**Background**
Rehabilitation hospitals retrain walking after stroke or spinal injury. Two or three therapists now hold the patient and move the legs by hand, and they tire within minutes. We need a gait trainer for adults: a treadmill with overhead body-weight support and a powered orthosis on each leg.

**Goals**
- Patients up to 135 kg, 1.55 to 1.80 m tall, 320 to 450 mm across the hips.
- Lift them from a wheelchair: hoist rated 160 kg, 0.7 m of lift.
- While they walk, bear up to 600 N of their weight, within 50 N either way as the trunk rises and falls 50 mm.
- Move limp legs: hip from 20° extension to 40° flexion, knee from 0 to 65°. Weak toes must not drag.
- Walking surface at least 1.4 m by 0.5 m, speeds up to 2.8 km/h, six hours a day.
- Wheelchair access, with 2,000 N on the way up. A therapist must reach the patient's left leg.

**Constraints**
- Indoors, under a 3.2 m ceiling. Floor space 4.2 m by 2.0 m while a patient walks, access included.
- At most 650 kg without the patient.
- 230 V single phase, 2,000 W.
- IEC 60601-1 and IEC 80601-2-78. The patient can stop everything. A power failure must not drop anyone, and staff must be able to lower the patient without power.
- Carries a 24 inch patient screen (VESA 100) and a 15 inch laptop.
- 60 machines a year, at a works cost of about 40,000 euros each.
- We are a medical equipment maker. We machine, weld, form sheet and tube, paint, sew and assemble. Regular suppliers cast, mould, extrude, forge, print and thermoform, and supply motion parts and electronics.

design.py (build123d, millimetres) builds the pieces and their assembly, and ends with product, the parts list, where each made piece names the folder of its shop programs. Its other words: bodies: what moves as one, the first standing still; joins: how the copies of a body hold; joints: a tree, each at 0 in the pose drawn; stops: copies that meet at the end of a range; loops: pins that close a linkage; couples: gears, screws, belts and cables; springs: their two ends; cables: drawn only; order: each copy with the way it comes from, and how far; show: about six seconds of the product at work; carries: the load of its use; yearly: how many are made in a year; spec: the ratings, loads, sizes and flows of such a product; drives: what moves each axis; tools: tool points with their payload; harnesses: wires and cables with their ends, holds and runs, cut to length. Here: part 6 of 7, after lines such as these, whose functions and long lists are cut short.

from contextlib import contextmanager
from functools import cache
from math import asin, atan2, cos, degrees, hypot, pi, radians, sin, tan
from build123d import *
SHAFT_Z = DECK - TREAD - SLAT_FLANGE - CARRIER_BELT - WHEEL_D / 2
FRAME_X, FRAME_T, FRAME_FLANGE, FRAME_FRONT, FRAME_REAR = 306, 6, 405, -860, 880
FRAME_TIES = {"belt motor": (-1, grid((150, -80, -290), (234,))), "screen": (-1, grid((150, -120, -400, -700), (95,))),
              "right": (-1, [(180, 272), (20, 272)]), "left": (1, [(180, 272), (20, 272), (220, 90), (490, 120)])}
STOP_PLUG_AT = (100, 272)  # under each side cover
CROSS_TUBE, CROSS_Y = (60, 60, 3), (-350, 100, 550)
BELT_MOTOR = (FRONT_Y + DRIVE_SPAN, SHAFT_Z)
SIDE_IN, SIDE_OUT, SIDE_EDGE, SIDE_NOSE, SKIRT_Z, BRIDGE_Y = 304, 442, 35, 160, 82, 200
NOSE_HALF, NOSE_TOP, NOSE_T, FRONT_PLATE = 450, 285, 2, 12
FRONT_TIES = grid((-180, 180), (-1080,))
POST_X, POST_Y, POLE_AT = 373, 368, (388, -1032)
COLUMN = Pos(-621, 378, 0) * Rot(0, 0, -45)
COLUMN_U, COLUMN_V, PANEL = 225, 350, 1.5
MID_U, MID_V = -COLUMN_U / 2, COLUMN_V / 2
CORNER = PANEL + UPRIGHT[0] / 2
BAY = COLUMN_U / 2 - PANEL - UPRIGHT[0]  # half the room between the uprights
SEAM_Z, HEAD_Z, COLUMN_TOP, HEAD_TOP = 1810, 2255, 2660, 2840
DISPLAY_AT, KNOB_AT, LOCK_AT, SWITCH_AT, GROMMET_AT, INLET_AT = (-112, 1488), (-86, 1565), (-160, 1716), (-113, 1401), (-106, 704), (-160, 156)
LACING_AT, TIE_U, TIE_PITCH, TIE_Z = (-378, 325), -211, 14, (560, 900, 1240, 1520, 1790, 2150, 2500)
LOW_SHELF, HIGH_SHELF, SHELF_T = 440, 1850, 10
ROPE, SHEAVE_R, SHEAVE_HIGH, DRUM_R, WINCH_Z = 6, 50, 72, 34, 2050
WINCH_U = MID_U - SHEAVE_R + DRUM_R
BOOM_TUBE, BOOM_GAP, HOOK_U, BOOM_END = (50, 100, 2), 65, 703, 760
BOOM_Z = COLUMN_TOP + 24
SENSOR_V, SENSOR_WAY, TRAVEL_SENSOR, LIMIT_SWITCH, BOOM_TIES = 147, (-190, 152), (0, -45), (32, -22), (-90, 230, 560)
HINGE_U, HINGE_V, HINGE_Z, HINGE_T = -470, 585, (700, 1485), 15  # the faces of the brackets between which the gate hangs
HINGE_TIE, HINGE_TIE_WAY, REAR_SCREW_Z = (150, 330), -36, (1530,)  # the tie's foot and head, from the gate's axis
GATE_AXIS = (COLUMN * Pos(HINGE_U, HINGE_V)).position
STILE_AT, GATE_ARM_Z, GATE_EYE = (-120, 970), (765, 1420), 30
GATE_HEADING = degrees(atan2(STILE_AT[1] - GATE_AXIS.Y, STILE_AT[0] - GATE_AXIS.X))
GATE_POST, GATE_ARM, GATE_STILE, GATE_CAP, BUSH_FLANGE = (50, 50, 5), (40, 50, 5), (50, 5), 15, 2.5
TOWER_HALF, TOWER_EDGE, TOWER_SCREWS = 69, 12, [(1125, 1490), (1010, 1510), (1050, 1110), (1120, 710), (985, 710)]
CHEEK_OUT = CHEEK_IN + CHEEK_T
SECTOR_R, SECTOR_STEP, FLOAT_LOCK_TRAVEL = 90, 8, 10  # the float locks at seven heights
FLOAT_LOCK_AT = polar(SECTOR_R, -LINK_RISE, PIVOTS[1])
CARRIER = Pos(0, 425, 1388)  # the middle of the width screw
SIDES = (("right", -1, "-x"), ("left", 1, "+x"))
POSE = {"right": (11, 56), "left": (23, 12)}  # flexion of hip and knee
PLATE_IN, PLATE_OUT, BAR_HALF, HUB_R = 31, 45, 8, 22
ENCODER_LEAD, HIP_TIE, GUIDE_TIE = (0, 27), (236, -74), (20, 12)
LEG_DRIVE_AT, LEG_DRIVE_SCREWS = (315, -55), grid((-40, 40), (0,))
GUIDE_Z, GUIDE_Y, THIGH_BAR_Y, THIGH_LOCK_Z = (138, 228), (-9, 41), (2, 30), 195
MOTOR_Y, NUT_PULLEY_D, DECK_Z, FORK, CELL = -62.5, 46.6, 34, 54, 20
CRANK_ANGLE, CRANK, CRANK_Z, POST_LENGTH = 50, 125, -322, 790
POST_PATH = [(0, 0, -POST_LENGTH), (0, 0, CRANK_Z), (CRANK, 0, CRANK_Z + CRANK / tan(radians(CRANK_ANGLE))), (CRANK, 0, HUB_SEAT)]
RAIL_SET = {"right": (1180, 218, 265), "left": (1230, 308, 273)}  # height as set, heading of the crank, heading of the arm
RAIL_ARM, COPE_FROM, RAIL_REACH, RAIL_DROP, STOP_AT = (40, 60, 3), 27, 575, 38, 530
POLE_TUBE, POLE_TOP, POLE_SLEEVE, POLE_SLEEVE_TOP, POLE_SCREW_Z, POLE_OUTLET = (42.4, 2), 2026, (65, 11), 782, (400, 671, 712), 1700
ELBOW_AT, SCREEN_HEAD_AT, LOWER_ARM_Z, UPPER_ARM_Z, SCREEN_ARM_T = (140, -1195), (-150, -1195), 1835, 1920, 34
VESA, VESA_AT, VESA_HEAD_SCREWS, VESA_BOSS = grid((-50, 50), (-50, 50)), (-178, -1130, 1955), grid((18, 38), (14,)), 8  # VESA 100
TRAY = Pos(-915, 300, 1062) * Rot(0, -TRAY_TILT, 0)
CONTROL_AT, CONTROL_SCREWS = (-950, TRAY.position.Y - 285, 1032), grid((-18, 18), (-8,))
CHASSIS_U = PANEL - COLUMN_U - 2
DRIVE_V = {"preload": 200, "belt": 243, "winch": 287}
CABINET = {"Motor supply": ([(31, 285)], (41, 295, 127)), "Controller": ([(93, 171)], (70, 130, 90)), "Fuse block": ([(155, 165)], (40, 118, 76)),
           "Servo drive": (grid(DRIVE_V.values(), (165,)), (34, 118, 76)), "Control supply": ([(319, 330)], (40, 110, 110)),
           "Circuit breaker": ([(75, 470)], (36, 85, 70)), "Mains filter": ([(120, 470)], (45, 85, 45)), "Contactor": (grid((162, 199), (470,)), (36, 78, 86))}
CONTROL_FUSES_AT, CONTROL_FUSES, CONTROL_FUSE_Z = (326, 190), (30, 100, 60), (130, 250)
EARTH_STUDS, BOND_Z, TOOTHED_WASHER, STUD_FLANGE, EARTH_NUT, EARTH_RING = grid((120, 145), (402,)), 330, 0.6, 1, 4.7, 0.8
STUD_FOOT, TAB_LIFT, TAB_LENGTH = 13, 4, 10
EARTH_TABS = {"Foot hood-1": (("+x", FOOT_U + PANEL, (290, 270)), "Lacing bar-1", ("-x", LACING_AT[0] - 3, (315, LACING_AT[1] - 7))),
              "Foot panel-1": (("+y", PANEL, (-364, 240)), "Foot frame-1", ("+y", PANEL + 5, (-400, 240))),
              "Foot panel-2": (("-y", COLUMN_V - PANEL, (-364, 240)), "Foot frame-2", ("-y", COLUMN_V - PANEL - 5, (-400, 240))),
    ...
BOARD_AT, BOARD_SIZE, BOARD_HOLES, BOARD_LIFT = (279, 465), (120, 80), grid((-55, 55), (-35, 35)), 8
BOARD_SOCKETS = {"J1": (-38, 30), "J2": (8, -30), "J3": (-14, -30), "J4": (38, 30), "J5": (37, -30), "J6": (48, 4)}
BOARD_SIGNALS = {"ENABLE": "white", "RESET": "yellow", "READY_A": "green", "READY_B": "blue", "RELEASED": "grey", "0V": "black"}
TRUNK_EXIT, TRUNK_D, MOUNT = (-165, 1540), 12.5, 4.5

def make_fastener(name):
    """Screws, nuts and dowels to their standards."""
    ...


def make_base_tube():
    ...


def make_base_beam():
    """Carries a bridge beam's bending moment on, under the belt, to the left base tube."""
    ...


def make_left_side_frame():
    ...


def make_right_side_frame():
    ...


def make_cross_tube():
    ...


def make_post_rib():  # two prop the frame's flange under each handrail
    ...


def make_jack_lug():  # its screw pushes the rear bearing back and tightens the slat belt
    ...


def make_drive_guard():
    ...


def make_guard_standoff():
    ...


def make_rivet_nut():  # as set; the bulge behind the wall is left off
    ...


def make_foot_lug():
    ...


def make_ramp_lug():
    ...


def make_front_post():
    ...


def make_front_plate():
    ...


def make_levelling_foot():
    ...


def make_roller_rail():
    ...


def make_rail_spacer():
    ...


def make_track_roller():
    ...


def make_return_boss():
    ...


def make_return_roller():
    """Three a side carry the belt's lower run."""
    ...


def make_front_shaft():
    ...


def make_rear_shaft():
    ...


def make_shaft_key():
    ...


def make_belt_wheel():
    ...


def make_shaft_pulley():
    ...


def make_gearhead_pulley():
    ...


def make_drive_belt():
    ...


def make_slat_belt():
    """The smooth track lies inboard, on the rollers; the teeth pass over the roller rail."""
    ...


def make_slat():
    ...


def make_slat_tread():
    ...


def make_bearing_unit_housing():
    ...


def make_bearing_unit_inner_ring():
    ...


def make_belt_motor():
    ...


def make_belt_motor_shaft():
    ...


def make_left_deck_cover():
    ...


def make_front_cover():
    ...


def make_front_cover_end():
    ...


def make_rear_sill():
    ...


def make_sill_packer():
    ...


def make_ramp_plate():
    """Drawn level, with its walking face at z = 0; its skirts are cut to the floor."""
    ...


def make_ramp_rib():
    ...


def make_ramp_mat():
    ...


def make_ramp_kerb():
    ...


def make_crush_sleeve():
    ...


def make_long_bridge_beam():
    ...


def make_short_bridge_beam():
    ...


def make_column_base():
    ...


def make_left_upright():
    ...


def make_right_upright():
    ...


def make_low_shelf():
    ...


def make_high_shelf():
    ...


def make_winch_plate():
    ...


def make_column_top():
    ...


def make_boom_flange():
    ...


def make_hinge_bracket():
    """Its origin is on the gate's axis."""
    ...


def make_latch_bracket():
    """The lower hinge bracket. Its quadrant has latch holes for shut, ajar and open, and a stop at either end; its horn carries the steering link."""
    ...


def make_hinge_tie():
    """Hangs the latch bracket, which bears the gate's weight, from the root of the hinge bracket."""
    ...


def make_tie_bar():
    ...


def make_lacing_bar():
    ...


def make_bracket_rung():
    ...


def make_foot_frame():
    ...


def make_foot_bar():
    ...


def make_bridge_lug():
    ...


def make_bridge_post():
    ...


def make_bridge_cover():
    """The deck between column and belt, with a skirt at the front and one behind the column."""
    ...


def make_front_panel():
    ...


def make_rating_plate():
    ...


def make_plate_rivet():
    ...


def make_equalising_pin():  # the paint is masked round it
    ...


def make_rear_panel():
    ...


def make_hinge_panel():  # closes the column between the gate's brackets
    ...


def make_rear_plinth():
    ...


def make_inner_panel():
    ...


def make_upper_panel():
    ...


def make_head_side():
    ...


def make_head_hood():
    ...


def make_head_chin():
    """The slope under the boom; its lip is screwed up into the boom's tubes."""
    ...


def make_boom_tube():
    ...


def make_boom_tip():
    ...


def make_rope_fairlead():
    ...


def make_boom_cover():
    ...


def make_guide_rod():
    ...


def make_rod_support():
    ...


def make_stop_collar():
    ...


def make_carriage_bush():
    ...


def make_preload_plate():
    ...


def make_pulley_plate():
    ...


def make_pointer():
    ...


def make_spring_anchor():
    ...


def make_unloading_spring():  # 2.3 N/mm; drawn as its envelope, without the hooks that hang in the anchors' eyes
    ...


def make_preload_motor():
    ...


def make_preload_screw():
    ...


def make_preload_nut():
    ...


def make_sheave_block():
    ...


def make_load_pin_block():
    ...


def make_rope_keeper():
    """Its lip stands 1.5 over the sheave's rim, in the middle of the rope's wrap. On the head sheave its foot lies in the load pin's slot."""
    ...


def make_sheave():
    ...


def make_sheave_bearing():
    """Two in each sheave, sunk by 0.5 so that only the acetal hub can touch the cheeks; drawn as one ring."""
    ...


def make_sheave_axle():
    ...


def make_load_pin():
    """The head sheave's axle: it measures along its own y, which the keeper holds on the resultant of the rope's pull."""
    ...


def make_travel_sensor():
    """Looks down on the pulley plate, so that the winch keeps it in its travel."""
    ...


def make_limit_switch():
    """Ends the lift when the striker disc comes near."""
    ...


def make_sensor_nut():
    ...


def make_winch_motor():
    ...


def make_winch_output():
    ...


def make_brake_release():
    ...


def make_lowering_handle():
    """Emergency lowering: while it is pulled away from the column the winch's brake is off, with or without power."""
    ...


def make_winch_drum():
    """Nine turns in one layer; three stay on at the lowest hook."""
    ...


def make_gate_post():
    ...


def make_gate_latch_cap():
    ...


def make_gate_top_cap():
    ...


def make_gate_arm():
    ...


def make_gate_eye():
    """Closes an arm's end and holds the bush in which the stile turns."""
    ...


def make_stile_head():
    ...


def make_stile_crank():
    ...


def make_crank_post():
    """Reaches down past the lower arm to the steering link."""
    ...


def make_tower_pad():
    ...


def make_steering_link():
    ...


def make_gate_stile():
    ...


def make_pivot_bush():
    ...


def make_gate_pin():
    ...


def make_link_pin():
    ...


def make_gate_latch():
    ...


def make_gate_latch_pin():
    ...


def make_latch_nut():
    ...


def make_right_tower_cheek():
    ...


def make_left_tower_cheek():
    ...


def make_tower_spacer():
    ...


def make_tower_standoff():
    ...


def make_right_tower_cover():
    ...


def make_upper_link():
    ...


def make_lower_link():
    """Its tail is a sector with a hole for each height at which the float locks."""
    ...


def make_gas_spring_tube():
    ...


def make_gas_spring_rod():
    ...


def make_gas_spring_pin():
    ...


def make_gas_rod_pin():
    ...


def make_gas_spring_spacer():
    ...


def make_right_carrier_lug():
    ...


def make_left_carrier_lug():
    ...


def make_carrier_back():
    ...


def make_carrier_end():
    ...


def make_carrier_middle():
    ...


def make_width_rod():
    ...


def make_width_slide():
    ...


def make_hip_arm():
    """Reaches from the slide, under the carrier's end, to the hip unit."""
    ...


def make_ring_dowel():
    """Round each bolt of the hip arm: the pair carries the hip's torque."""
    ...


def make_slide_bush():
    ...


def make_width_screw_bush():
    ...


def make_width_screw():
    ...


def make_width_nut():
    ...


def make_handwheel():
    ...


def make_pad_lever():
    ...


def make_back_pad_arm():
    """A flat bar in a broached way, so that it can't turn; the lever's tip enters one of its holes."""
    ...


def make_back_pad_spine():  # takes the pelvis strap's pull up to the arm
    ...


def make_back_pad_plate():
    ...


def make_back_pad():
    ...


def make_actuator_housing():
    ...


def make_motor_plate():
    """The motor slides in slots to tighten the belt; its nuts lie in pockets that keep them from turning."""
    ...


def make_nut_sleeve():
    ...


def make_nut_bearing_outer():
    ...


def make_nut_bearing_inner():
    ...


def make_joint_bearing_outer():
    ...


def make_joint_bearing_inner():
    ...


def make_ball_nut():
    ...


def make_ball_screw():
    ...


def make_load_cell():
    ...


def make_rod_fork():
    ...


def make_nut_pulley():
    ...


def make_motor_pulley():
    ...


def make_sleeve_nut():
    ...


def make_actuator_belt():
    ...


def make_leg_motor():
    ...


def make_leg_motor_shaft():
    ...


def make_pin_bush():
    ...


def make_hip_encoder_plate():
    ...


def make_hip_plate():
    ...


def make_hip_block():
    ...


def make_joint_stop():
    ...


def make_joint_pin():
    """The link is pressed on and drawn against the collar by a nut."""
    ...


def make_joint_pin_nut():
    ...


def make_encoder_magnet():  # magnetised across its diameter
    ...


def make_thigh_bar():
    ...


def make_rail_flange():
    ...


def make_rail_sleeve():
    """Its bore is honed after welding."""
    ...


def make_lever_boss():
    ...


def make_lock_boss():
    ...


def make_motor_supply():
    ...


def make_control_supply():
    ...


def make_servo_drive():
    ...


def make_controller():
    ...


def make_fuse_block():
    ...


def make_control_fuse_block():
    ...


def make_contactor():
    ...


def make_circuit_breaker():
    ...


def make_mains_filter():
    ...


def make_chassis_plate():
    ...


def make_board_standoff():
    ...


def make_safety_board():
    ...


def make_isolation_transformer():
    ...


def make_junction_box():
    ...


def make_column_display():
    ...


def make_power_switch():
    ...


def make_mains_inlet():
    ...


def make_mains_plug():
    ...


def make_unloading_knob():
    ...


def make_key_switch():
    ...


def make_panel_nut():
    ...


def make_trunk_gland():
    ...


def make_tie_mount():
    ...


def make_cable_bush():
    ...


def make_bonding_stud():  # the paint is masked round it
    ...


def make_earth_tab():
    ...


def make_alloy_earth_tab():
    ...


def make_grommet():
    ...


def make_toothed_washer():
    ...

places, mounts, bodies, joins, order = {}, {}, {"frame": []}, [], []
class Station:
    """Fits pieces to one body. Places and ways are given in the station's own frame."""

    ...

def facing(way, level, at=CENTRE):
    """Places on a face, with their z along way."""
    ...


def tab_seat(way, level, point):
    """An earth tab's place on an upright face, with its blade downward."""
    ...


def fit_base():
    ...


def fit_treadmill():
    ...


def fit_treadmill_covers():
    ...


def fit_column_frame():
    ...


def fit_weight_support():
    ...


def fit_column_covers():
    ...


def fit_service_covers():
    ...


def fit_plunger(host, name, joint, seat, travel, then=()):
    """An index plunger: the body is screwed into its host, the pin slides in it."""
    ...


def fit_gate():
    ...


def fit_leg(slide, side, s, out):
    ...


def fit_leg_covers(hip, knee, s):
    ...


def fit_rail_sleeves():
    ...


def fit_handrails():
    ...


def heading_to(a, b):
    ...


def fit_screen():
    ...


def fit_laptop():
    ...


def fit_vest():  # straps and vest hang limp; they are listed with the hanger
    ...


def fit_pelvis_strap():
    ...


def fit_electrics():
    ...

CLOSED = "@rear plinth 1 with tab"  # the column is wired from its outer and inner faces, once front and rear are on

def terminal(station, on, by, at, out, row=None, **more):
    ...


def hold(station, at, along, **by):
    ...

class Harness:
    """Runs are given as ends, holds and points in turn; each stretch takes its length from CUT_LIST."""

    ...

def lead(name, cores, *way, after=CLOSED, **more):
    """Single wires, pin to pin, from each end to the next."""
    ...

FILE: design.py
def cable(name, kind, d, cores, *way, after=CLOSED):
    """One sheathed cable, pin to pin; a ready-made one has its amps in place of cores."""
    harness = Harness(name, after)
    harness.run(*way)
    harness.cable(way[0], way[-1], kind, d, cores)


def mains(stage, amps=9):
    return [(f"L{stage}", "1.5 mm2 brown 600 V", amps), (f"N{stage}", "1.5 mm2 blue 600 V", amps)]


def direct(net, size, amps):
    return [(net, f"{size} red", amps), ("0V", f"{size} black", amps)]


def signals(supply, *nets, size="AWG28 flex"):
    return [(net, f"{size} {colour}", 0.15) for net, colour in zip((supply, "0V", *nets), ("red", "black", "white", "green", "yellow", "grey"))]


def servo_cores(axis, amps, brake=True):
    small = ["ENC+", "ENC-"] + ["BRAKE+", "BRAKE-"] * brake
    return ([(f"{axis}_{phase}", colour, amps) for phase, colour in zip("UVW", ("brown", "black", "grey"))] + [("PE", "green-yellow", 0)]
            + [(f"{axis}_{net}", f"{colour} 0.25 mm2", 0.3) for net, colour in zip(small, ("white", "blue", "red", "violet"))])


def bus_cores(amps):
    return [("+48V_LEGS", "red", amps), ("0V", "black", amps), ("+24V_BUS", "brown 0.5 mm2", 0.5), ("CAN_H", "white 0.25 mm2", 0.1), ("CAN_L", "blue 0.25 mm2", 0.1)]


IN_COLUMN, ON_FRAME = Station("frame", COLUMN), Station("frame")


def on_front(name, dv, dz, by="ferrule", copy=1):
    """Terminals on the front of a unit in the cabinet."""
    (v, z), depth = CABINET[name][0][copy - 1], CABINET[name][1][2]
    return terminal(IN_COLUMN, f"{name}-{copy}", by, (CHASSIS_U - depth, v + dv, z + dz), "-x", "+y", **({"pitch": 9} if by == "ferrule" else {}))


def on_top(name, by, depth=22, dv=0, copy=1, **more):
    (v, z), height = CABINET[name][0][copy - 1], CABINET[name][1][1]
    return terminal(IN_COLUMN, f"{name}-{copy}", by, (CHASSIS_U - depth, v + dv, z + height / 2), "+z", "+x", **more)


def on_fuses(row):
    """The terminals of the 24 V fuse block, in rows from the top."""
    (v, z), depth = CONTROL_FUSES_AT, CONTROL_FUSES[2]
    return terminal(IN_COLUMN, "Control fuse block-1", "ferrule", (CHASSIS_U - depth, v, z + 40 - 20 * row), "-x", "+y", pitch=6)


def up_the_column(v, d, bars):
    """Ties on the lowest bars inside the column."""
    return [hold(IN_COLUMN, (TIE_U + d / 2, v, z), "+z", tie=f"Tie bar-{k}") for k, z in enumerate(TIE_Z[:bars], 1)]


def laced(v):
    return hold(IN_COLUMN, (LACING_AT[0] + 3, v, LACING_AT[1]), "+z", tie="Lacing bar-1")


def on_board(ref):
    return {"board": "Safety board-1", "ref": ref}


def before(stop, u):
    """The point in the plane u that lies before a terminal of the cabinet."""
    if "board" in stop:
        x, y = BOARD_SOCKETS[stop["ref"]]
        return IN_COLUMN.point(u, BOARD_AT[0] - x, BOARD_AT[1] + y)
    _, v, z = (COLUMN.inverse() * Pos(*stop["at"])).position
    return IN_COLUMN.point(u, v, z)


def jumper(name, cores, u, *ends, **more):
    lead(name, cores, ends[0], *[stop for a, b in zip(ends, ends[1:]) for stop in (before(a, u), before(b, u), b)], dressed=True, **more)


def wire_cabinet():
    c, p, (inlet_u, inlet_z), (switch_u, switch_z) = IN_COLUMN, IN_COLUMN.point, INLET_AT, SWITCH_AT
    cable("Mains cord", "3x1.5 cable", 8, 9, terminal(c, "Mains inlet-1", "C19", (inlet_u, -32, inlet_z), "-y", drawn="Mains plug-1"),
          p(-170, -100, 90), p(-230, -110, 8), {"by": "open", "at": p(-400, -60, 5), "out": c.way("+x")}, after=None)
    breaker, on_nut = on_front("Circuit breaker", 0, -30), TOOTHED_WASHER + EARTH_NUT
    lead("Inlet", mains(0), terminal(c, "Mains inlet-1", "spade 6.3", (inlet_u, 20, inlet_z - 5), "+y", "+x", pitch=14), p(-160, 64, 151), p(-160, 64, 275), p(-375, 64, 275), laced(63), before(breaker, -360), breaker, after="@chassis", dressed=True, cover="sleeve")
    lead("Earth", [("PE", "1.5 mm2 green-yellow", 0)], terminal(c, "Mains inlet-1", "spade 6.3", (inlet_u, 20, inlet_z + 6), "+y"), p(-160, 50, 162), p(-160, 50, 330), p(-190, 132, 345), p(-234, 132, 345),
         terminal(c, "Earth stud-1", "ring M5", (CHASSIS_U - on_nut, *EARTH_STUDS[0]), "-z", "-x"), dressed=True)
    lead("Bonding", [("PE", "2.5 mm2 green-yellow", 0)], terminal(c, "Earth stud-2", "ring M5", (CHASSIS_U - on_nut, *EARTH_STUDS[1]), "-z", "-x"), p(-234, 145, 360), p(-190, 140, 360), p(-70, 60, 385),
         terminal(c, "Bonding stud-1", "ring M5", (MID_U + BAY - STUD_FLANGE - on_nut, CORNER, BOND_Z), "+z", "-x"), p(-55, 20, 385), p(MID_U, 12, 385),
         terminal(c, "Bonding stud-2", "ring M5", (MID_U, PANEL + STUD_FLANGE + on_nut, BOND_Z), "+z", "+y"), dressed=True)
    for name, stage, clamp, v, dz in (("To switch", 1, on_front("Circuit breaker", 0, 28), 63, -4), ("From switch", 2, on_front("Mains filter", 0, 28), 77, 4)):
        u = -332 + 2 * dz
        lead(name, mains(stage), clamp, before(clamp, u), p(u, v + 24, 372 + dz), p(-206, v, 372 + dz), *up_the_column(v, 7, 3), p(-207, v, switch_z + dz), p(-160, 42, switch_z + dz), p(switch_u, 42, switch_z + dz),
             terminal(c, "Power switch-1", "spade 4.8", (switch_u, 14, switch_z + dz), "+y", "+x", pitch=8), after="@chassis", dressed=True, cover="sleeve")
    for name, stage, clamp, v, u in (("Primary", 3, on_front("Mains filter", 0, -25), 124, -375), ("Secondary", 4, on_front("Motor supply", 0, 75), 135, -395)):
        lead(name, mains(stage), terminal(c, "Isolation transformer-1", "lead", (-165, v, SKIRT_Z + 95), "+z", "+x", pitch=4), p(-165, v, 262), p(u, v, 262), *[laced(119)] * (stage == 3), before(clamp, u), clamp, dressed=True, cover="sleeve")
    jumper("Control mains", mains(4, 1), -408, on_front("Motor supply", 0, 125), on_front("Control supply", 0, 40), cover="sleeve")
    jumper("Motor rail", direct("+48V", "10 mm2", 38), -396, on_front("Motor supply", 0, -5), on_front("Contactor", 0, -26))
    jumper("Contactor link", direct("+48V_LINK", "10 mm2", 38), -352, on_front("Contactor", 0, 2), on_front("Contactor", 0, 2, copy=2))
    jumper("Switched rail", direct("+48V_ON", "10 mm2", 38), -358, on_front("Contactor", 0, -26, copy=2), on_front("Fuse block", 0, 46))
    for copy, (axis, size, amps) in enumerate((("preload", "2.5 mm2", 10), ("belt", "6 mm2", 25), ("winch", "2.5 mm2", 10)), 1):
        jumper(f"{axis.capitalize()} feed", direct(f"+48V_{axis.upper()}", size, amps), -318 - 14 * copy, on_front("Fuse block", 0, 42 - 16 * copy), on_front("Servo drive", 0, 26, copy=copy))
    jumper("Control rail", direct("+24V_MAIN", "2.5 mm2", 7.2), -375, on_front("Control supply", 0, -40), on_fuses(0))
    feeds = direct("+24V_CPU", "1.5 mm2", 3.4) + [("+24V_IO", "0.75 mm2 orange", 0.3), ("+24V_BUS", "0.75 mm2 brown", 0.9)]
    jumper("Controller feed", feeds, -388, on_fuses(4), on_front("Controller", -15, 30, "pluggable 5.08 4"))
    jumper("Brake link", direct("+24V_BRAKE_LINK", "AWG20", 0.9), -340, on_front("Contactor", 0, 15), on_front("Contactor", 0, 15, copy=2))
    brakes = [on_front("Contactor", 0, -12, copy=2)] + [on_front("Servo drive", 0, -18, "pluggable 5.08 2", copy) for copy in (1, 3)]
    lead("Brake rail", direct("+24V_BRAKE_ON", "AWG20", 0.9), brakes[0], before(brakes[0], -374), laced(203), before(brakes[1], -374), brakes[1], before(brakes[1], -368), before(brakes[2], -368), brakes[2], dressed=True)
    for name, cores, a, v, b in (("Board feed", direct("+24V", "AWG22", 0.7), on_fuses(2), 287, on_board("J1")),
                                 ("Brake feed", direct("+24V_BRAKE", "AWG20", 0.9), on_fuses(3), 259, on_front("Contactor", 0, -12)),
                                 ("Enable", [(net, f"AWG24 {colour}", 0.01) for net, colour in BOARD_SIGNALS.items()], on_board("J5"), 217, on_front("Controller", 18, 30, "pluggable 3.81 6"))):
        lead(name, cores, a, before(a, -368), laced(v), before(b, -368), b, dressed=True)
    jumper("Bus", [(net, size, 0.1 if "CAN" in net else 0.9) for net, size, _ in signals("+24V_BUS", "CAN_H", "CAN_L", size="AWG22")], -345, on_front("Controller", 15, -46, "pluggable 3.81 4"), on_front("Fuse block", 0, -40, "pluggable 3.81 4"),
           *[on_front("Servo drive", 0, -40, "pluggable 3.81 4", copy) for copy in (1, 2, 3)], cover="twisted")
    for copy, channel, ref, u, loop in ((1, "A", "J4", -350, ("LOOP_2", "LOOP_3")), (2, "B", "J6", -338, ("LOOP_3", "LOOP_4"))):
        cores = direct(f"COIL_{channel}", "AWG22", 0.25) + [(net, "AWG22 white", 0.05) for net in loop]
        jumper(f"Contactor {channel}", cores, u, on_board(ref) | {"keyed": "label"}, on_front("Contactor", 0, 28, "pluggable 3.81 4", copy) | {"keyed": "label"})
    jumper("Remote on", direct("SUPPLY_ON", "AWG24", 0.01), -380, on_front("Controller", -18, -46, "pluggable 3.81 2"), on_front("Motor supply", 0, -130, "JST XH 2"))
    for cover, (near, _, far) in EARTH_TABS.items():  # locking receptacles, and slack enough to plug one with its cover held off
        tabs = [Station("frame", COLUMN * tab_seat(*seat)) for seat in (far, near)]
        a, b = [terminal(tab, mounts[seat][0], "spade 6.3", (TAB_LENGTH, 0, TAB_LIFT), "+x", "+y") for tab, seat in zip(tabs, (far, near))]
        lead(f"{cover.replace('-', ' ')} earth", [("PE", "1.5 mm2 flex green-yellow", 0)], a, *[tab.point(85, 0, TAB_LIFT + 4) for tab in tabs], b, after="@chassis", dressed=True)


def wire_column():
    c, p = IN_COLUMN, IN_COLUMN.point
    cable("Preload motor", "4x1.5 screened cable", 9, servo_cores("PRELOAD", 9), on_top("Servo drive", "M17 8", 38), terminal(c, "Preload motor-1", "lead", (MID_U - 30, 192, 345), "-x"))
    down = Vector(cos(radians(240)), 0, sin(radians(240)))
    cable("Winch motor", "4x1.5 screened cable", 9, servo_cores("WINCH", 9), on_top("Servo drive", "M17 8", copy=3), p(-210, DRIVE_V["winch"], 390), *up_the_column(DRIVE_V["winch"], 9, 5),
          terminal(c, "Winch motor-1", "M17 8", Vector(WINCH_U, DRIVE_V["winch"], WINCH_Z) + down * 45, down))
    gate = Station("gate", Pos(GATE_AXIS) * Rot(0, 0, GATE_HEADING))
    bracket = Station("frame", COLUMN * Pos(HINGE_U, HINGE_V, HINGE_Z[1] + HINGE_T) * Rot(0, 0, HINGE_TIE_WAY))
    cable("Trunk", "2x4 screened robot cable", TRUNK_D, bus_cores(16), on_top("Fuse block", "M23 5"), p(-208, 160, 395), *up_the_column(161, TRUNK_D, 3), p(-180, 210, 1490),
          hold(c, (TRUNK_EXIT[0], COLUMN_V + 6, TRUNK_EXIT[1]), "+y", by="Trunk gland-1"), hold(bracket, (195, 0, TRUNK_D / 2), "+x", tie="Hinge bracket-1"), gate.point(20, -20, 1560),
          hold(gate, (260, 0, GATE_ARM_Z[1] + (GATE_ARM[1] + TRUNK_D) / 2), "+x", tie="Gate arm-2"), (-150, 975, 1500), (-90, 840, 1600), (-10, 650, 1660),
          terminal(Station("carrier", CARRIER), "Junction box-1", "M23 5", (0, 6, 270), "+y", fitted_in_place=True), after="Link pin-3")
    panel, ties, socket, pin = Harness("Panel", CLOSED), up_the_column(119, 6, 3), on_top("Controller", "Micro-Fit 2x6", dv=23), 1
    panel.run(socket, p(-210, 116, 380), *ties, cover="braid")
    for copy, (u, z), (du, v, dz), out, cores in (("Column display-1", DISPLAY_AT, (0, 28, -20), "+y", signals("+24V_IO", "RS485_A", "RS485_B", size="AWG24")),
                                                  ("Unloading knob-1", KNOB_AT, (-11, 22, 0), "-x", signals("+24V_IO", "KNOB_A", "KNOB_B", size="AWG24")),
                                                  ("Key switch-1", LOCK_AT, (0, 30, 0), "+y", [("+24V_IO", "AWG24 red", 0.01), ("KEY", "AWG24 grey", 0.01)])):
        unit = terminal(c, copy, f"JST XH {len(cores)}", (u + du, v, z + dz), out, "+z" if du else "+x")
        panel.run(ties[-1], p(-200, 95, 1350), p(-185, 50, z + dz - 60), p(u - 55, 26, z - 6) if du else p(u - 12, 44, z + dz - 10), unit, dressed=True, cover="twisted")
        pin = panel.wires(socket, unit, cores, pin)

    sensors, ties, socket, pin = Harness("Hoist sensors", CLOSED), up_the_column(SENSOR_V, 8, len(TIE_Z)), on_top("Controller", "Micro-Fit 2x5", dv=-22), 1
    on_boom = [hold(c, (u, MID_V - BOOM_GAP + BOOM_TUBE[0] / 2 + MOUNT + 4, BOOM_Z + 70), "+x", tie=copy) for u, copy in zip(BOOM_TIES, mounts["boom"])]
    sensors.run(socket, p(-240, 75, 300), p(-200, 130, 378), *ties[:5])
    sensors.run(*ties[4:], p(*SENSOR_WAY, COLUMN_TOP), p(*SENSOR_WAY, BOOM_Z), on_boom[0])
    (du, dv), (tip_u, tip_v) = TRAVEL_SENSOR, LIMIT_SWITCH
    for nets, *way in ((("PLATE",), ties[4], p(-190, 125, HIGH_SHELF + 115), terminal(c, "Travel sensor-1", "M8 3", (MID_U + du, MID_V + dv, HIGH_SHELF + 50), "+z")),
                       (("ROPE-", "ROPE+"), on_boom[0], p(-50, 142, BOOM_Z + 115), p(-20, 175, BOOM_Z + 146), terminal(c, "Load pin-1", "M8 4", (MID_U + 2 * SHEAVE_R, MID_V + 30, BOOM_Z + SHEAVE_HIGH + 12), "+z")),
                       (("LIMIT",), on_boom[0], p(-20, 138, BOOM_Z + 40), *on_boom[1:], p(640, 138, BOOM_Z + 45), p(715, 140, BOOM_Z + 90), terminal(c, "Limit switch-1", "M8 3", (HOOK_U + tip_u, MID_V + tip_v, BOOM_Z + 25), "+z"))):
        sensors.run(*way)
        cores = [(net, size.split()[-1], 0.04) for net, size, _ in signals("+24V_IO", *nets)]
        cores.insert(-1, cores.pop(1))  # IEC 60947-5-2: plus on contact 1, 0 V on 3, the output on 4; a three-pole plug has no 2
        pin = sensors.cable(socket, way[-1], f"{len(cores)}x0.14 screened cable", 3.5, cores, pin)

    def through_grommet(v, du):
        u, z = GROMMET_AT
        return [p(-210, v, 380), *up_the_column(v, 4.5, 1), p(u + du - 20, 60, z - 10), p(u + du, 10, z), p(u + du, -15, z)]

    cable("Laptop", "USB cable", 4.5, 3, on_top("Controller", "USB-C", dv=-5), *through_grommet(91, -3), p(-150, -90, 640), (-850, 420, 900), terminal(Station("frame", TRAY), "Laptop-1", "USB-C", (-6, 120, 6), "+x", "+y"), after="Laptop-1")
    cable("Hand control", "6x0.14 cable", 4.5, [(net, size.split()[-1], 0.02) for net, size, _ in signals("+24V_IO", "UP", "DOWN", "MORE", "LESS")], on_top("Controller", "Micro-Fit 2x3", dv=9), *through_grommet(105, 3),
          p(-80, -70, 620), p(-110, -130, 490), (-900, 150, 640), terminal(Station("frame", Pos(*CONTROL_AT)), "Hand control-1", "lead", (0, -16, -60), "-z"), after="Hand control-1")


def wire_treadmill(rails):
    p = IN_COLUMN.point

    def along_frame(name, d):
        s, spots = FRAME_TIES[name]
        return [hold(ON_FRAME, (s * (FRAME_X + FRAME_T + MOUNT + d / 2), *at), "+y", tie=copy) for at, copy in zip(spots, mounts[name])]

    cable("Belt motor", "4x4 screened cable", 12, servo_cores("BELT", 21, brake=False), on_top("Servo drive", "M23 6", 38, copy=2), p(-190, 243, 360), p(-40, 225, 255), p(110, 110, 225), *along_frame("belt motor", 12),
          (-365, -440, 205), (-300, -535, SHAFT_Z), terminal(ON_FRAME, "Belt motor-1", "M23 6", (FRAME_X - 260, *BELT_MOTOR), "-x"))
    lower, upper, screen = Station("frame", Pos(0, 0, LOWER_ARM_Z) * heading_to(POLE_AT, ELBOW_AT)), Station("frame", Pos(*SCREEN_HEAD_AT, UPPER_ARM_Z)), Station("frame", Pos(*VESA_AT))
    leads, ties = Harness("Screen", "Screen-1"), along_frame("screen", 9)
    last = hold(upper, (110, 0, -4.5), "+x", tie="Upper screen arm-1")
    video = on_top("Controller", "HDMI", 65, 2), terminal(screen, "Screen-1", "HDMI", (100, 9, -92), "-z", "+x")
    supply = on_fuses(1), terminal(screen, "Screen-1", "barrel", (-60, 9, -92), "-z")
    leads.run(video[0], p(-230, 95, 325), p(-100, 90, 250), p(40, 70, 150), ties[0])
    leads.run(supply[0], before(supply[0], -330), p(-320, 285, 262), p(-225, 268, 290), p(-40, 150, 250), p(50, 80, 150), ties[0])
    leads.run(*ties, (-385, -890, 68), (-385, -980, 68), (-350, -1075, 150),
              *[hold(ON_FRAME, (*at, NOSE_TOP - NOSE_T - FRONT_PLATE - MOUNT - 4.5), "+x", tie=copy) for at, copy in zip(FRONT_TIES, mounts["front"])], (330, -1065, 215), (*POLE_AT, 270), (*POLE_AT, 1650), (POLE_AT[0], POLE_AT[1] - 21, POLE_OUTLET),
              (POLE_AT[0] - 15, POLE_AT[1] - 65, 1770), hold(lower, (130, 0, -4.5), "+x", tie="Lower screen arm-1"), (*ELBOW_AT, LOWER_ARM_Z - 30), last)
    leads.run(last, screen.point(20, -50, -150), screen.point(60, -15, -215), video[1])
    leads.run(last, screen.point(20, -55, -130), screen.point(-25, -15, -195), supply[1])
    leads.cable(*video, "HDMI cable", 5, 0.05)
    leads.cable(*supply, "2x0.5 cable", 4.5, [("+24V_SCREEN", "red", 1.1), ("0V", "black", 1.1)])
    for (side, s, _), ref, nets in zip(SIDES, ("J2", "J3"), (("+24V_F", "STOP_A1", "+24V_F", "STOP_B1"), ("STOP_A1", "STOP_A2", "STOP_B1", "STOP_B2"))):
        arm, (height, crank, _), name = rails[side], RAIL_SET[side], f"{side.capitalize()} stop"
        post, ties = Station(arm.body, Pos(s * POST_X, POST_Y, height) * Rot(0, 0, crank)), along_frame(side, 4.5)
        cores = [(net, colour, 0.05) for net, colour in zip(nets, ("brown", "white", "blue", "black"))]
        plug = {"by": "M8 4", "at": [s * (FRAME_X + FRAME_T + MOUNT + 2.5), *STOP_PLUG_AT]}
        # On the bench the lead is pushed through hub and arm, and the post is slid over it; the split bung closes round it.
        # Its plug drops down the sleeve with the rail and is mated before the side cover goes on. The loop under the deck lets the rail rise.
        cable(name + " lead", "4x0.25 cable", 4.5, cores, terminal(arm, arm.stop[0], "screw", (STOP_AT, 0, 30 - RAIL_DROP), "-z", "+y", pitch=3),
              arm.point(STOP_AT - 45, 0, -55), arm.point(60, 0, -22), arm.point(22, 0, -19), arm.point(-5, 0, -60), *[post.point(at) for at in POST_PATH[2:0:-1]],
              hold(post, (0, 0, 7.5 - POST_LENGTH), "+z", by=arm.bung[0], after=arm.bung[0]),
              (s * POST_X, POST_Y, 270), (s * 400, POST_Y + 90, 160), (s * 405, POST_Y, 105), (s * 365, POST_Y - 80, 160), ties[0] | {"after": arm.lever[0]},
              plug | {"out": [0, 1, 0], "mates": f"{name}.x1", "after": arm.lever[0]}, after=arm.plug[0])
        way = ([(-365, -20, 268), (-410, 60, 262), (-410, 230, 265), p(100, 60, 255), p(-60, 120, 235), p(-160, 222, 240), p(-225, 262, 370)] if s < 0 else
               [(325, -30, 210), (325, 60, 110), ties[2], (348, POST_Y - 55, 85), (348, POST_Y + 55, 85), ties[3], (345, 535, 170), (FRAME_X + 10, CROSS_Y[2], SHAFT_Z), (-FRAME_X - 15, CROSS_Y[2], SHAFT_Z), p(-30, 285, 210), p(-225, 272, 370)])
        cable(name, "4x0.25 cable", 4.5, cores, plug | {"out": [0, -1, 0], "mates": f"{name} lead.x2"}, ties[1], *way, before(on_board(ref), -275), on_board(ref) | {"fitted_in_place": True, "keyed": "label"})


def wire_leg(side, s, hip, knee):
    unit, thigh, driver, after = hip.parent, knee.parent, hip.driver[0], f"@{side} leg"
    cable(f"{side.capitalize()} leg supply", "2x1.5 screened robot cable", 8, bus_cores(8), terminal(Station("carrier", CARRIER), "Junction box-1", "M17 5", (s * 20, 6, 215), "+y"), (s * 150, 630, 1400),
          terminal(unit, driver, "M17 5", (0, LEG_DRIVE_AT[0] + 50, LEG_DRIVE_AT[1]), "+y"), after=after)
    loop = [hold(unit, (PLATE_IN - 8, *HIP_TIE), "+z", tie=hip.exit[0]), unit.point(22, 225, -260), unit.point(20, 130, -270), hold(thigh, (*GUIDE_TIE, GUIDE_Z[1] + 8), "+y", tie=knee.exit[0]),
            thigh.point(20, -60, 232), thigh.point(10, -135, 215)]
    for axis, rod, approach, socket, way in (("hip", hip, (14, 22, 40), terminal(unit, driver, "Micro-Fit 2x8", (0, 282, LEG_DRIVE_AT[1] + 30), "+z", "+x"), [unit.point(0, 255, 35), unit.point(0, 195, 45)]),
                                   ("knee", knee, (12, -8, 52), terminal(unit, driver, "Micro-Fit 2x8", (20, LEG_DRIVE_AT[0] - 50, -39), "-y", "+z"), loop)):
        harness, net, pin = Harness(f"{side.capitalize()} {axis}", after), f"{side[0]}_{axis}_".upper(), 1
        tie = hold(rod.case, (0, MOTOR_Y - 37, 2), "+z", tie=rod.mount[0])
        harness.run(socket, *way, tie, cover="spiral")

        def sensor(*lines, size=""):
            return [(name, colour + size, 0.1) for name, colour in zip(("+5V", "0V", *[net + line for line in lines]), ("red", "blue", "white", "green"))]

        motor = [(net + phase, colour, 4) for phase, colour in zip("UVW", ("brown", "black", "grey"))] + sensor("ROTOR+", "ROTOR-", size=" 0.08 mm2")
        for kind, d, cores, *branch in (
                ("3x0.5 screened robot cable", 5, motor, terminal(rod.case, rod.motor[0], "lead", (-10, MOTOR_Y - 35, DECK_Z - 72), "+z")),
                ("4x0.08 screened robot cable", 2.8, sensor("FORCE+", "FORCE-"), rod.case.point(14, -98, -90), rod.point(22, -55, 15), terminal(rod, rod.cell[0], "lead", (6, -10.4, FORK + 6), Vector(0.4, -0.7, -0.6))),
                ("4x0.08 screened robot cable", 2.8, sensor("CLOCK", "DATA"), rod.case.point(0, -102, -80), rod.parent.point(*approach),
                 terminal(rod.parent, rod.encoder[0], "JST SH 4", (PLATE_OUT, *ENCODER_LEAD), "-x", "+y", after=f"@{side} {axis} {axis} encoder plate"))):
            harness.run(tie, *branch)
            pin = harness.cable(socket, branch[-1], kind, d, cores, pin)


fit_base()
fit_treadmill()
fit_column_frame()
fit_weight_support()
fit_electrics()
fit_column_covers()
fit_treadmill_covers()
fit_rail_sleeves()
slides, legs = fit_gate(), {}
for side, s, out in SIDES:
    legs[side] = fit_leg(slides[side], side, s, out)
    fit_leg_covers(*legs[side], s)
Station("tower").put("Left tower cover", way="+x")
Station("tower").screws("Panel screw", "ISO7380 M5x10", "+x", TOWER_HALF, TOWER_SCREWS)
fit_plunger(Station("tower"), "Float lock", "float lock", facing("+x", CHEEK_OUT, [FLOAT_LOCK_AT])[0], FLOAT_LOCK_TRAVEL)
handrails = fit_handrails()
fit_vest()
fit_pelvis_strap()
fit_screen()
fit_laptop()
fit_service_covers()
wire_cabinet()
wire_column()
wire_treadmill(handrails)
for side, s, _ in SIDES:
    wire_leg(side, s, *legs[side])


def stride(right, left, belt_turn, rise):
    """One phase of the gait: flexion of hip and knee on each side."""
    move = {f"{side} {joint}": angle - drawn for side, angles in (("right", right), ("left", left)) for joint, angle, drawn in zip(("hip", "knee"), angles, POSE[side])}
    return {"move": {**move, "belt": belt_turn, "float": rise, "unloading": -4 * rise, "winch": -13 * rise}, "seconds": 0.7}


GAIT = [(28, 8), (10, 10), (-12, 14), (14, 62)]  # heel strike, stance, push-off, swing

if __name__ == "__main__":
    assembly = Compound(children=[
        *[at * make_base_tube() for at in places["Base tube"]],  # Base tube
        *[at * make_base_beam() for at in places["Base beam"]],  # Base beam
        *[at * make_right_side_frame() for at in places["Right side frame"]],  # Right side frame
        *[at * make_cross_tube() for at in places["Cross tube"]],  # Cross tube
        *[at * make_left_side_frame() for at in places["Left side frame"]],  # Left side frame
        *[at * make_rail_spacer() for at in places["Rail spacer"]],  # Rail spacer
        *[at * make_return_boss() for at in places["Return boss"]],  # Return boss
        *[at * make_jack_lug() for at in places["Jack lug"]],  # Jack lug
        *[at * make_foot_lug() for at in places["Foot lug"]],  # Foot lug
        *[at * make_ramp_lug() for at in places["Ramp lug"]],  # Ramp lug
        *[at * make_post_rib() for at in places["Post rib"]],  # Post rib
        *[at * make_front_post() for at in places["Front post"]],  # Front post
        *[at * make_front_plate() for at in places["Front plate"]],  # Front plate
        *[at * make_long_bridge_beam() for at in places["Long bridge beam"]],  # Long bridge beam
        *[at * make_crush_sleeve() for at in places["Crush sleeve"]],  # Crush sleeve
        *[at * make_short_bridge_beam() for at in places["Short bridge beam"]],  # Short bridge beam
        *[at * make_rivet_nut() for at in places["Rivet nut"]],  # Rivet nut
        *[at * make_cable_bush() for at in places["Cable bush"]],  # Cable bush
        *[at * make_levelling_foot() for at in places["Levelling foot"]],  # Levelling foot
        *[at * make_fastener("ISO4032 M12") for at in places["Foot lock nut"]],  # Foot lock nut
        *[at * make_roller_rail() for at in places["Roller rail"]],  # Roller rail
        *[at * make_track_roller() for at in places["Track roller"]],  # Track roller
        *[at * make_fastener("ISO4762 M8x45") for at in places["Rail screw, thread lock"]],  # Rail screw, thread lock
        *[at * make_tie_mount() for at in places["Tie mount"]],  # Tie mount
        *[at * make_belt_motor_shaft() for at in places["Belt motor shaft"]],  # Belt motor shaft
        *[at * make_belt_motor() for at in places["Belt motor"]],  # Belt motor
        *[at * make_fastener("ISO4762 M6x16") for at in places["Gearhead screw, thread lock"]],  # Gearhead screw, thread lock
        *[at * make_front_shaft() for at in places["Front shaft"]],  # Front shaft
        *[at * make_shaft_key() for at in places["Shaft key"]],  # Shaft key
        *[at * make_belt_wheel() for at in places["Belt wheel"]],  # Belt wheel
        *[at * make_fastener("ISO4026 M6x10") for at in places["Pulley set screw, thread lock"]],  # Pulley set screw, thread lock
        *[at * make_bearing_unit_inner_ring() for at in places["Bearing unit inner ring"]],  # Bearing unit inner ring
        *[at * make_bearing_unit_housing() for at in places["Bearing unit housing"]],  # Bearing unit housing
        *[at * make_fastener("ISO4032 M8") for at in places["Bearing unit nut"]],  # Bearing unit nut
        *[at * make_fastener("ISO4762 M8x25") for at in places["Bearing unit screw, thread lock"]],  # Bearing unit screw, thread lock
        *[at * make_rear_shaft() for at in places["Rear shaft"]],  # Rear shaft
        *[at * make_shaft_pulley() for at in places["Shaft pulley"]],  # Shaft pulley

        *[at * make_gearhead_pulley() for at in places["Gearhead pulley"]],  # Gearhead pulley
        *[at * make_drive_belt() for at in places["Drive belt"]],  # Drive belt
        *[at * make_slat_belt() for at in places["Slat belt"]],  # Slat belt
        *[at * make_fastener("ISO4762 M8x35") for at in places["Jack screw, thread lock"]],  # Jack screw, thread lock
        *[at * make_guard_standoff() for at in places["Guard standoff"]],  # Guard standoff
        *[at * make_drive_guard() for at in places["Drive guard"]],  # Drive guard
        *[at * make_fastener("ISO7380 M5x10") for at in places["Panel screw"]],  # Panel screw
        *[at * make_slat() for at in places["Slat"]],  # Slat
        *[at * make_fastener("ISO10642 M5x12") for at in places["Slat screw, thread lock"]],  # Slat screw, thread lock
        *[at * make_slat_tread() for at in places["Slat tread"]],  # Slat tread
        *[at * make_return_roller() for at in places["Return roller"]],  # Return roller
        *[at * make_column_base() for at in places["Column base"]],  # Column base
        *[at * make_bridge_lug() for at in places["Bridge lug"]],  # Bridge lug
        *[at * make_bridge_post() for at in places["Bridge post"]],  # Bridge post
        *[at * make_left_upright() for at in places["Left upright"]],  # Left upright
        *[at * make_right_upright() for at in places["Right upright"]],  # Right upright
        *[at * make_low_shelf() for at in places["Low shelf"]],  # Low shelf
        *[at * make_high_shelf() for at in places["High shelf"]],  # High shelf
        *[at * make_winch_plate() for at in places["Winch plate"]],  # Winch plate
        *[at * make_column_top() for at in places["Column top"]],  # Column top
        *[at * make_latch_bracket() for at in places["Latch bracket"]],  # Latch bracket
        *[at * make_hinge_bracket() for at in places["Hinge bracket"]],  # Hinge bracket
        *[at * make_hinge_tie() for at in places["Hinge tie"]],  # Hinge tie
        *[at * make_bracket_rung() for at in places["Bracket rung"]],  # Bracket rung
        *[at * make_tie_bar() for at in places["Tie bar"]],  # Tie bar
        *[at * make_foot_frame() for at in places["Foot frame"]],  # Foot frame
        *[at * make_lacing_bar() for at in places["Lacing bar"]],  # Lacing bar
        *[at * make_foot_bar() for at in places["Foot bar"]],  # Foot bar
        *[at * make_bonding_stud() for at in places["Bonding stud"]],  # Bonding stud
        *[at * make_earth_tab() for at in places["Earth tab"]],  # Earth tab
        *[at * make_fastener("ISO4762 M12x70") for at in places["Column bolt"]],  # Column bolt
        *[at * make_fastener("ISO4032 M12") for at in places["Column nut"]],  # Column nut
        *[at * make_guide_rod() for at in places["Guide rod"]],  # Guide rod
        *[at * make_stop_collar() for at in places["Stop collar"]],  # Stop collar
        *[at * make_fastener("ISO4762 M5x12") for at in places["Collar screw"]],  # Collar screw
        *[at * make_preload_plate() for at in places["Preload plate"]],  # Preload plate
        *[at * make_carriage_bush() for at in places["Carriage bush"]],  # Carriage bush
        *[at * make_spring_anchor() for at in places["Spring anchor"]],  # Spring anchor
        *[at * make_preload_screw() for at in places["Preload screw"]],  # Preload screw
        *[at * make_preload_nut() for at in places["Preload nut"]],  # Preload nut
        *[at * make_preload_motor() for at in places["Preload motor"]],  # Preload motor
        *[at * make_fastener("ISO4762 M5x20") for at in places["Ball nut screw, thread lock"]],  # Ball nut screw, thread lock
        *[at * make_pulley_plate() for at in places["Pulley plate"]],  # Pulley plate
        *[at * make_sheave_block() for at in places["Sheave block"]],  # Sheave block
        *[at * make_sheave() for at in places["Sheave"]],  # Sheave
        *[at * make_sheave_bearing() for at in places["Sheave bearing"]],  # Sheave bearing
        *[at * make_sheave_axle() for at in places["Sheave axle"]],  # Sheave axle
        *[at * make_fastener("ISO4762 M6x40") for at in places["Long block screw"]],  # Long block screw
        *[at * make_rod_support() for at in places["Rod support"]],  # Rod support
        *[at * make_fastener("ISO4762 M6x16") for at in places["Rod support screw"]],  # Rod support screw
        *[at * make_fastener("ISO4762 M5x20") for at in places["Preload motor screw"]],  # Preload motor screw
        *[at * make_unloading_spring() for at in places["Unloading spring"]],  # Unloading spring
        *[at * make_pointer() for at in places["Pointer"]],  # Pointer
        *[at * make_travel_sensor() for at in places["Travel sensor"]],  # Travel sensor
        *[at * make_sensor_nut() for at in places["Sensor nut"]],  # Sensor nut
        *[at * make_winch_output() for at in places["Winch output"]],  # Winch output
        *[at * make_brake_release() for at in places["Brake release"]],  # Brake release
        *[at * make_winch_motor() for at in places["Winch motor"]],  # Winch motor
        *[at * make_fastener("ISO4762 M6x20") for at in places["Winch screw"]],  # Winch screw
        *[at * make_winch_drum() for at in places["Winch drum"]],  # Winch drum
        *[at * make_fastener("ISO4762 M6x70") for at in places["Drum screw, thread lock"]],  # Drum screw, thread lock
        *[at * make_boom_flange() for at in places["Boom flange"]],  # Boom flange
        *[at * make_boom_tube() for at in places["Boom tube"]],  # Boom tube
        *[at * make_boom_tip() for at in places["Boom tip"]],  # Boom tip
        *[at * make_rope_fairlead() for at in places["Rope fairlead"]],  # Rope fairlead
        *[at * make_load_pin_block() for at in places["Load pin block"]],  # Load pin block
        *[at * make_load_pin() for at in places["Load pin"]],  # Load pin
        *[at * make_rope_keeper() for at in places["Rope keeper"]],  # Rope keeper
        *[at * make_fastener("ISO4762 M5x12") for at in places["Keeper screw, thread lock"]],  # Keeper screw, thread lock
        *[at * make_fastener("ISO4762 M6x25") for at in places["Block screw"]],  # Block screw
        *[at * make_limit_switch() for at in places["Limit switch"]],  # Limit switch
        *[at * make_fastener("ISO4762 M12x25") for at in places["Boom bolt"]],  # Boom bolt
        *[at * make_isolation_transformer() for at in places["Isolation transformer"]],  # Isolation transformer
        *[at * make_chassis_plate() for at in places["Chassis plate"]],  # Chassis plate
        *[at * make_board_standoff() for at in places["Board standoff"]],  # Board standoff
        *[at * make_motor_supply() for at in places["Motor supply"]],  # Motor supply
        *[at * make_fastener("ISO7380 M4x10") for at in places["Chassis screw"]],  # Chassis screw
        *[at * make_controller() for at in places["Controller"]],  # Controller
        *[at * make_fuse_block() for at in places["Fuse block"]],  # Fuse block
        *[at * make_servo_drive() for at in places["Servo drive"]],  # Servo drive
        *[at * make_control_supply() for at in places["Control supply"]],  # Control supply
        *[at * make_circuit_breaker() for at in places["Circuit breaker"]],  # Circuit breaker
        *[at * make_mains_filter() for at in places["Mains filter"]],  # Mains filter
        *[at * make_contactor() for at in places["Contactor"]],  # Contactor
        *[at * make_safety_board() for at in places["Safety board"]],  # Safety board
        *[at * make_fastener("ISO4762 M3x10") for at in places["Board screw"]],  # Board screw
        *[at * make_fastener("ISO4762 M5x16") for at in places["Earth stud"]],  # Earth stud
        *[at * make_toothed_washer() for at in places["Toothed washer"]],  # Toothed washer
        *[at * make_fastener("ISO4032 M5") for at in places["Earth nut"]],  # Earth nut
        *[at * make_fastener("ISO7380 M5x16") for at in places["Long panel screw"]],  # Long panel screw
        *[at * make_control_fuse_block() for at in places["Control fuse block"]],  # Control fuse block
        *[at * make_front_panel() for at in places["Front panel"]],  # Front panel
        *[at * make_column_display() for at in places["Column display"]],  # Column display
        *[at * make_power_switch() for at in places["Power switch"]],  # Power switch
        *[at * make_mains_inlet() for at in places["Mains inlet"]],  # Mains inlet
        *[at * make_rating_plate() for at in places["Rating plate"]],  # Rating plate
        *[at * make_plate_rivet() for at in places["Plate rivet"]],  # Plate rivet
        *[at * make_equalising_pin() for at in places["Equalising pin"]],  # Equalising pin
        *[at * make_fastener("ISO4032 M6") for at in places["Equalising pin nut"]],  # Equalising pin nut
        *[at * make_unloading_knob() for at in places["Unloading knob"]],  # Unloading knob
        *[at * make_key_switch() for at in places["Key switch"]],  # Key switch
        *[at * make_panel_nut() for at in places["Panel nut"]],  # Panel nut
        *[at * make_grommet() for at in places["Grommet"]],  # Grommet
        *[at * make_mains_plug() for at in places["Mains plug"]],  # Mains plug
        *[at * make_rear_panel() for at in places["Rear panel"]],  # Rear panel
        *[at * make_trunk_gland() for at in places["Trunk gland"]],  # Trunk gland
        *[at * make_lowering_handle() for at in places["Lowering handle"]],  # Lowering handle
        *[at * make_hinge_panel() for at in places["Hinge panel"]],  # Hinge panel
        *[at * make_alloy_earth_tab() for at in places["Alloy earth tab"]],  # Alloy earth tab
        *[at * make_rear_plinth() for at in places["Rear plinth"]],  # Rear plinth
        *[at * make_inner_panel() for at in places["Inner panel"]],  # Inner panel
        *[at * make_upper_panel() for at in places["Upper panel"]],  # Upper panel
        *[at * make_boom_cover() for at in places["Boom cover"]],  # Boom cover
        *[at * make_head_hood() for at in places["Head hood"]],  # Head hood
        *[at * make_head_side() for at in places["Head side"]],  # Head side
        *[at * make_head_chin() for at in places["Head chin"]],  # Head chin
        *[at * make_left_deck_cover() for at in places["Left deck cover"]],  # Left deck cover
        *[at * make_bridge_cover() for at in places["Bridge cover"]],  # Bridge cover
        *[at * make_sill_packer() for at in places["Sill packer"]],  # Sill packer
        *[at * make_rear_sill() for at in places["Rear sill"]],  # Rear sill
        *[at * make_fastener("ISO7380 M5x20") for at in places["Sill screw"]],  # Sill screw
        *[at * make_front_cover() for at in places["Front cover"]],  # Front cover
        *[at * make_front_cover_end() for at in places["Front cover end"]],  # Front cover end
        *[at * make_ramp_plate() for at in places["Ramp plate"]],  # Ramp plate
        *[at * make_ramp_rib() for at in places["Ramp rib"]],  # Ramp rib
        *[at * make_ramp_mat() for at in places["Ramp mat"]],  # Ramp mat
        *[at * make_ramp_kerb() for at in places["Ramp kerb"]],  # Ramp kerb
        *[at * make_fastener("ISO7380 M8x16") for at in places["Ramp screw"]],  # Ramp screw
        *[at * make_rail_flange() for at in places["Rail flange"]],  # Rail flange
        *[at * make_rail_sleeve() for at in places["Rail sleeve"]],  # Rail sleeve
        *[at * make_lever_boss() for at in places["Lever boss"]],  # Lever boss
        *[at * make_lock_boss() for at in places["Lock boss"]],  # Lock boss
        *[at * make_fastener("ISO4762 M6x30") for at in places["Carrier screw"]],  # Carrier screw
        *[at * make_pivot_bush() for at in places["Pivot bush"]],  # Pivot bush
        *[at * make_gate_post() for at in places["Gate post"]],  # Gate post
        *[at * make_gate_latch_cap() for at in places["Gate latch cap"]],  # Gate latch cap
        *[at * make_gate_top_cap() for at in places["Gate top cap"]],  # Gate top cap
        *[at * make_gate_arm() for at in places["Gate arm"]],  # Gate arm
        *[at * make_gate_eye() for at in places["Gate eye"]],  # Gate eye
        *[at * make_gate_latch_pin() for at in places["Gate latch pin"]],  # Gate latch pin
        *[at * make_gate_latch() for at in places["Gate latch"]],  # Gate latch
        *[at * make_latch_nut() for at in places["Latch nut"]],  # Latch nut
        *[at * make_gate_pin() for at in places["Gate pin"]],  # Gate pin
        *[at * make_fastener("ISO2338 16x32") for at in places["Gate stop"]],  # Gate stop
        *[at * make_gate_stile() for at in places["Gate stile"]],  # Gate stile
        *[at * make_stile_crank() for at in places["Stile crank"]],  # Stile crank
        *[at * make_stile_head() for at in places["Stile head"]],  # Stile head
        *[at * make_crank_post() for at in places["Crank post"]],  # Crank post
        *[at * make_tower_pad() for at in places["Tower pad"]],  # Tower pad
        *[at * make_steering_link() for at in places["Steering link"]],  # Steering link
        *[at * make_right_tower_cheek() for at in places["Right tower cheek"]],  # Right tower cheek
        *[at * make_tower_spacer() for at in places["Tower spacer"]],  # Tower spacer
        *[at * make_left_tower_cheek() for at in places["Left tower cheek"]],  # Left tower cheek
        *[at * make_fastener("ISO4762 M8x25") for at in places["Spacer screw"]],  # Spacer screw
        *[at * make_tower_standoff() for at in places["Tower standoff"]],  # Tower standoff
        *[at * make_upper_link() for at in places["Upper link"]],  # Upper link
        *[at * make_link_pin() for at in places["Link pin"]],  # Link pin
        *[at * make_lower_link() for at in places["Lower link"]],  # Lower link
        *[at * make_gas_spring_rod() for at in places["Gas spring rod"]],  # Gas spring rod
        *[at * make_gas_spring_tube() for at in places["Gas spring tube"]],  # Gas spring tube
        *[at * make_gas_spring_spacer() for at in places["Gas spring spacer"]],  # Gas spring spacer
        *[at * make_gas_spring_pin() for at in places["Gas spring pin"]],  # Gas spring pin
        *[at * make_gas_rod_pin() for at in places["Gas rod pin"]],  # Gas rod pin
        *[at * make_right_tower_cover() for at in places["Right tower cover"]],  # Right tower cover
        *[at * make_fastener("ISO4762 M8x25") for at in places["Gate bolt, thread lock"]],  # Gate bolt, thread lock
        *[at * make_carrier_back() for at in places["Carrier back"]],  # Carrier back
        *[at * make_right_carrier_lug() for at in places["Right carrier lug"]],  # Right carrier lug
        *[at * make_left_carrier_lug() for at in places["Left carrier lug"]],  # Left carrier lug
        *[at * make_carrier_middle() for at in places["Carrier middle"]],  # Carrier middle
        *[at * make_width_rod() for at in places["Width rod"]],  # Width rod
        *[at * make_width_screw() for at in places["Width screw"]],  # Width screw
        *[at * make_width_slide() for at in places["Width slide"]],  # Width slide
        *[at * make_ring_dowel() for at in places["Ring dowel"]],  # Ring dowel
        *[at * make_hip_arm() for at in places["Hip arm"]],  # Hip arm
        *[at * make_fastener("ISO4762 M10x60") for at in places["Hip arm bolt"]],  # Hip arm bolt
        *[at * make_slide_bush() for at in places["Slide bush"]],  # Slide bush
        *[at * make_width_nut() for at in places["Width nut"]],  # Width nut
        *[at * make_fastener("ISO4026 M6x8") for at in places["Short set screw, thread lock"]],  # Short set screw, thread lock
        *[at * make_carrier_end() for at in places["Carrier end"]],  # Carrier end
        *[at * make_width_screw_bush() for at in places["Width screw bush"]],  # Width screw bush
        *[at * make_handwheel() for at in places["Handwheel"]],  # Handwheel
        *[at * make_back_pad_arm() for at in places["Back pad arm"]],  # Back pad arm
        *[at * make_back_pad_spine() for at in places["Back pad spine"]],  # Back pad spine
        *[at * make_pad_lever() for at in places["Pad lever"]],  # Pad lever
        *[at * make_back_pad_plate() for at in places["Back pad plate"]],  # Back pad plate
        *[at * make_fastener("ISO7380 M6x20") for at in places["Pad screw, thread lock"]],  # Pad screw, thread lock
        *[at * make_back_pad() for at in places["Back pad"]],  # Back pad
        *[at * make_junction_box() for at in places["Junction box"]],  # Junction box
        *[at * make_fastener("ISO4762 M5x12") for at in places["Box screw"]],  # Box screw
        *[at * make_thigh_bar() for at in places["Thigh bar"]],  # Thigh bar
        *[at * make_joint_pin() for at in places["Joint pin"]],  # Joint pin
        *[at * make_joint_pin_nut() for at in places["Joint pin nut"]],  # Joint pin nut
        *[at * make_encoder_magnet() for at in places["Encoder magnet"]],  # Encoder magnet
        *[at * make_pin_bush() for at in places["Pin bush"]],  # Pin bush
        *[at * make_actuator_housing() for at in places["Actuator housing"]],  # Actuator housing
        *[at * make_fastener("ISO2338 10x24") for at in places["Trunnion"]],  # Trunnion
        *[at * make_nut_bearing_inner() for at in places["Nut bearing inner"]],  # Nut bearing inner
        *[at * make_nut_bearing_outer() for at in places["Nut bearing outer"]],  # Nut bearing outer
        *[at * make_nut_sleeve() for at in places["Nut sleeve"]],  # Nut sleeve
        *[at * make_motor_plate() for at in places["Motor plate"]],  # Motor plate
        *[at * make_fastener("ISO4762 M5x16") for at in places["Actuator screw, thread lock"]],  # Actuator screw, thread lock
        *[at * make_leg_motor_shaft() for at in places["Leg motor shaft"]],  # Leg motor shaft
        *[at * make_leg_motor() for at in places["Leg motor"]],  # Leg motor
        *[at * make_fastener("ISO4032 M5") for at in places["Motor nut"]],  # Motor nut
        *[at * make_motor_pulley() for at in places["Motor pulley"]],  # Motor pulley
        *[at * make_nut_pulley() for at in places["Nut pulley"]],  # Nut pulley
        *[at * make_sleeve_nut() for at in places["Sleeve nut"]],  # Sleeve nut
        *[at * make_actuator_belt() for at in places["Actuator belt"]],  # Actuator belt
        *[at * make_fastener("ISO4762 M5x20") for at in places["Motor screw, thread lock"]],  # Motor screw, thread lock
        *[at * make_ball_screw() for at in places["Ball screw"]],  # Ball screw
        *[at * make_ball_nut() for at in places["Ball nut"]],  # Ball nut
        *[at * make_load_cell() for at in places["Load cell"]],  # Load cell
        *[at * make_rod_fork() for at in places["Rod fork"]],  # Rod fork
        *[at * make_fastener("ISO2338 10x32") for at in places["Lever pin"]],  # Lever pin
        *[at * make_hip_plate() for at in places["Hip plate"]],  # Hip plate
        *[at * make_joint_bearing_inner() for at in places["Joint bearing inner"]],  # Joint bearing inner
        *[at * make_joint_bearing_outer() for at in places["Joint bearing outer"]],  # Joint bearing outer
        *[at * make_hip_block() for at in places["Hip block"]],  # Hip block
        *[at * make_fastener("ISO2338 8x20") for at in places["Plate dowel"]],  # Plate dowel
        *[at * make_joint_stop() for at in places["Joint stop"]],  # Joint stop
        *[at * make_hip_encoder_plate() for at in places["Hip encoder plate"]],  # Hip encoder plate
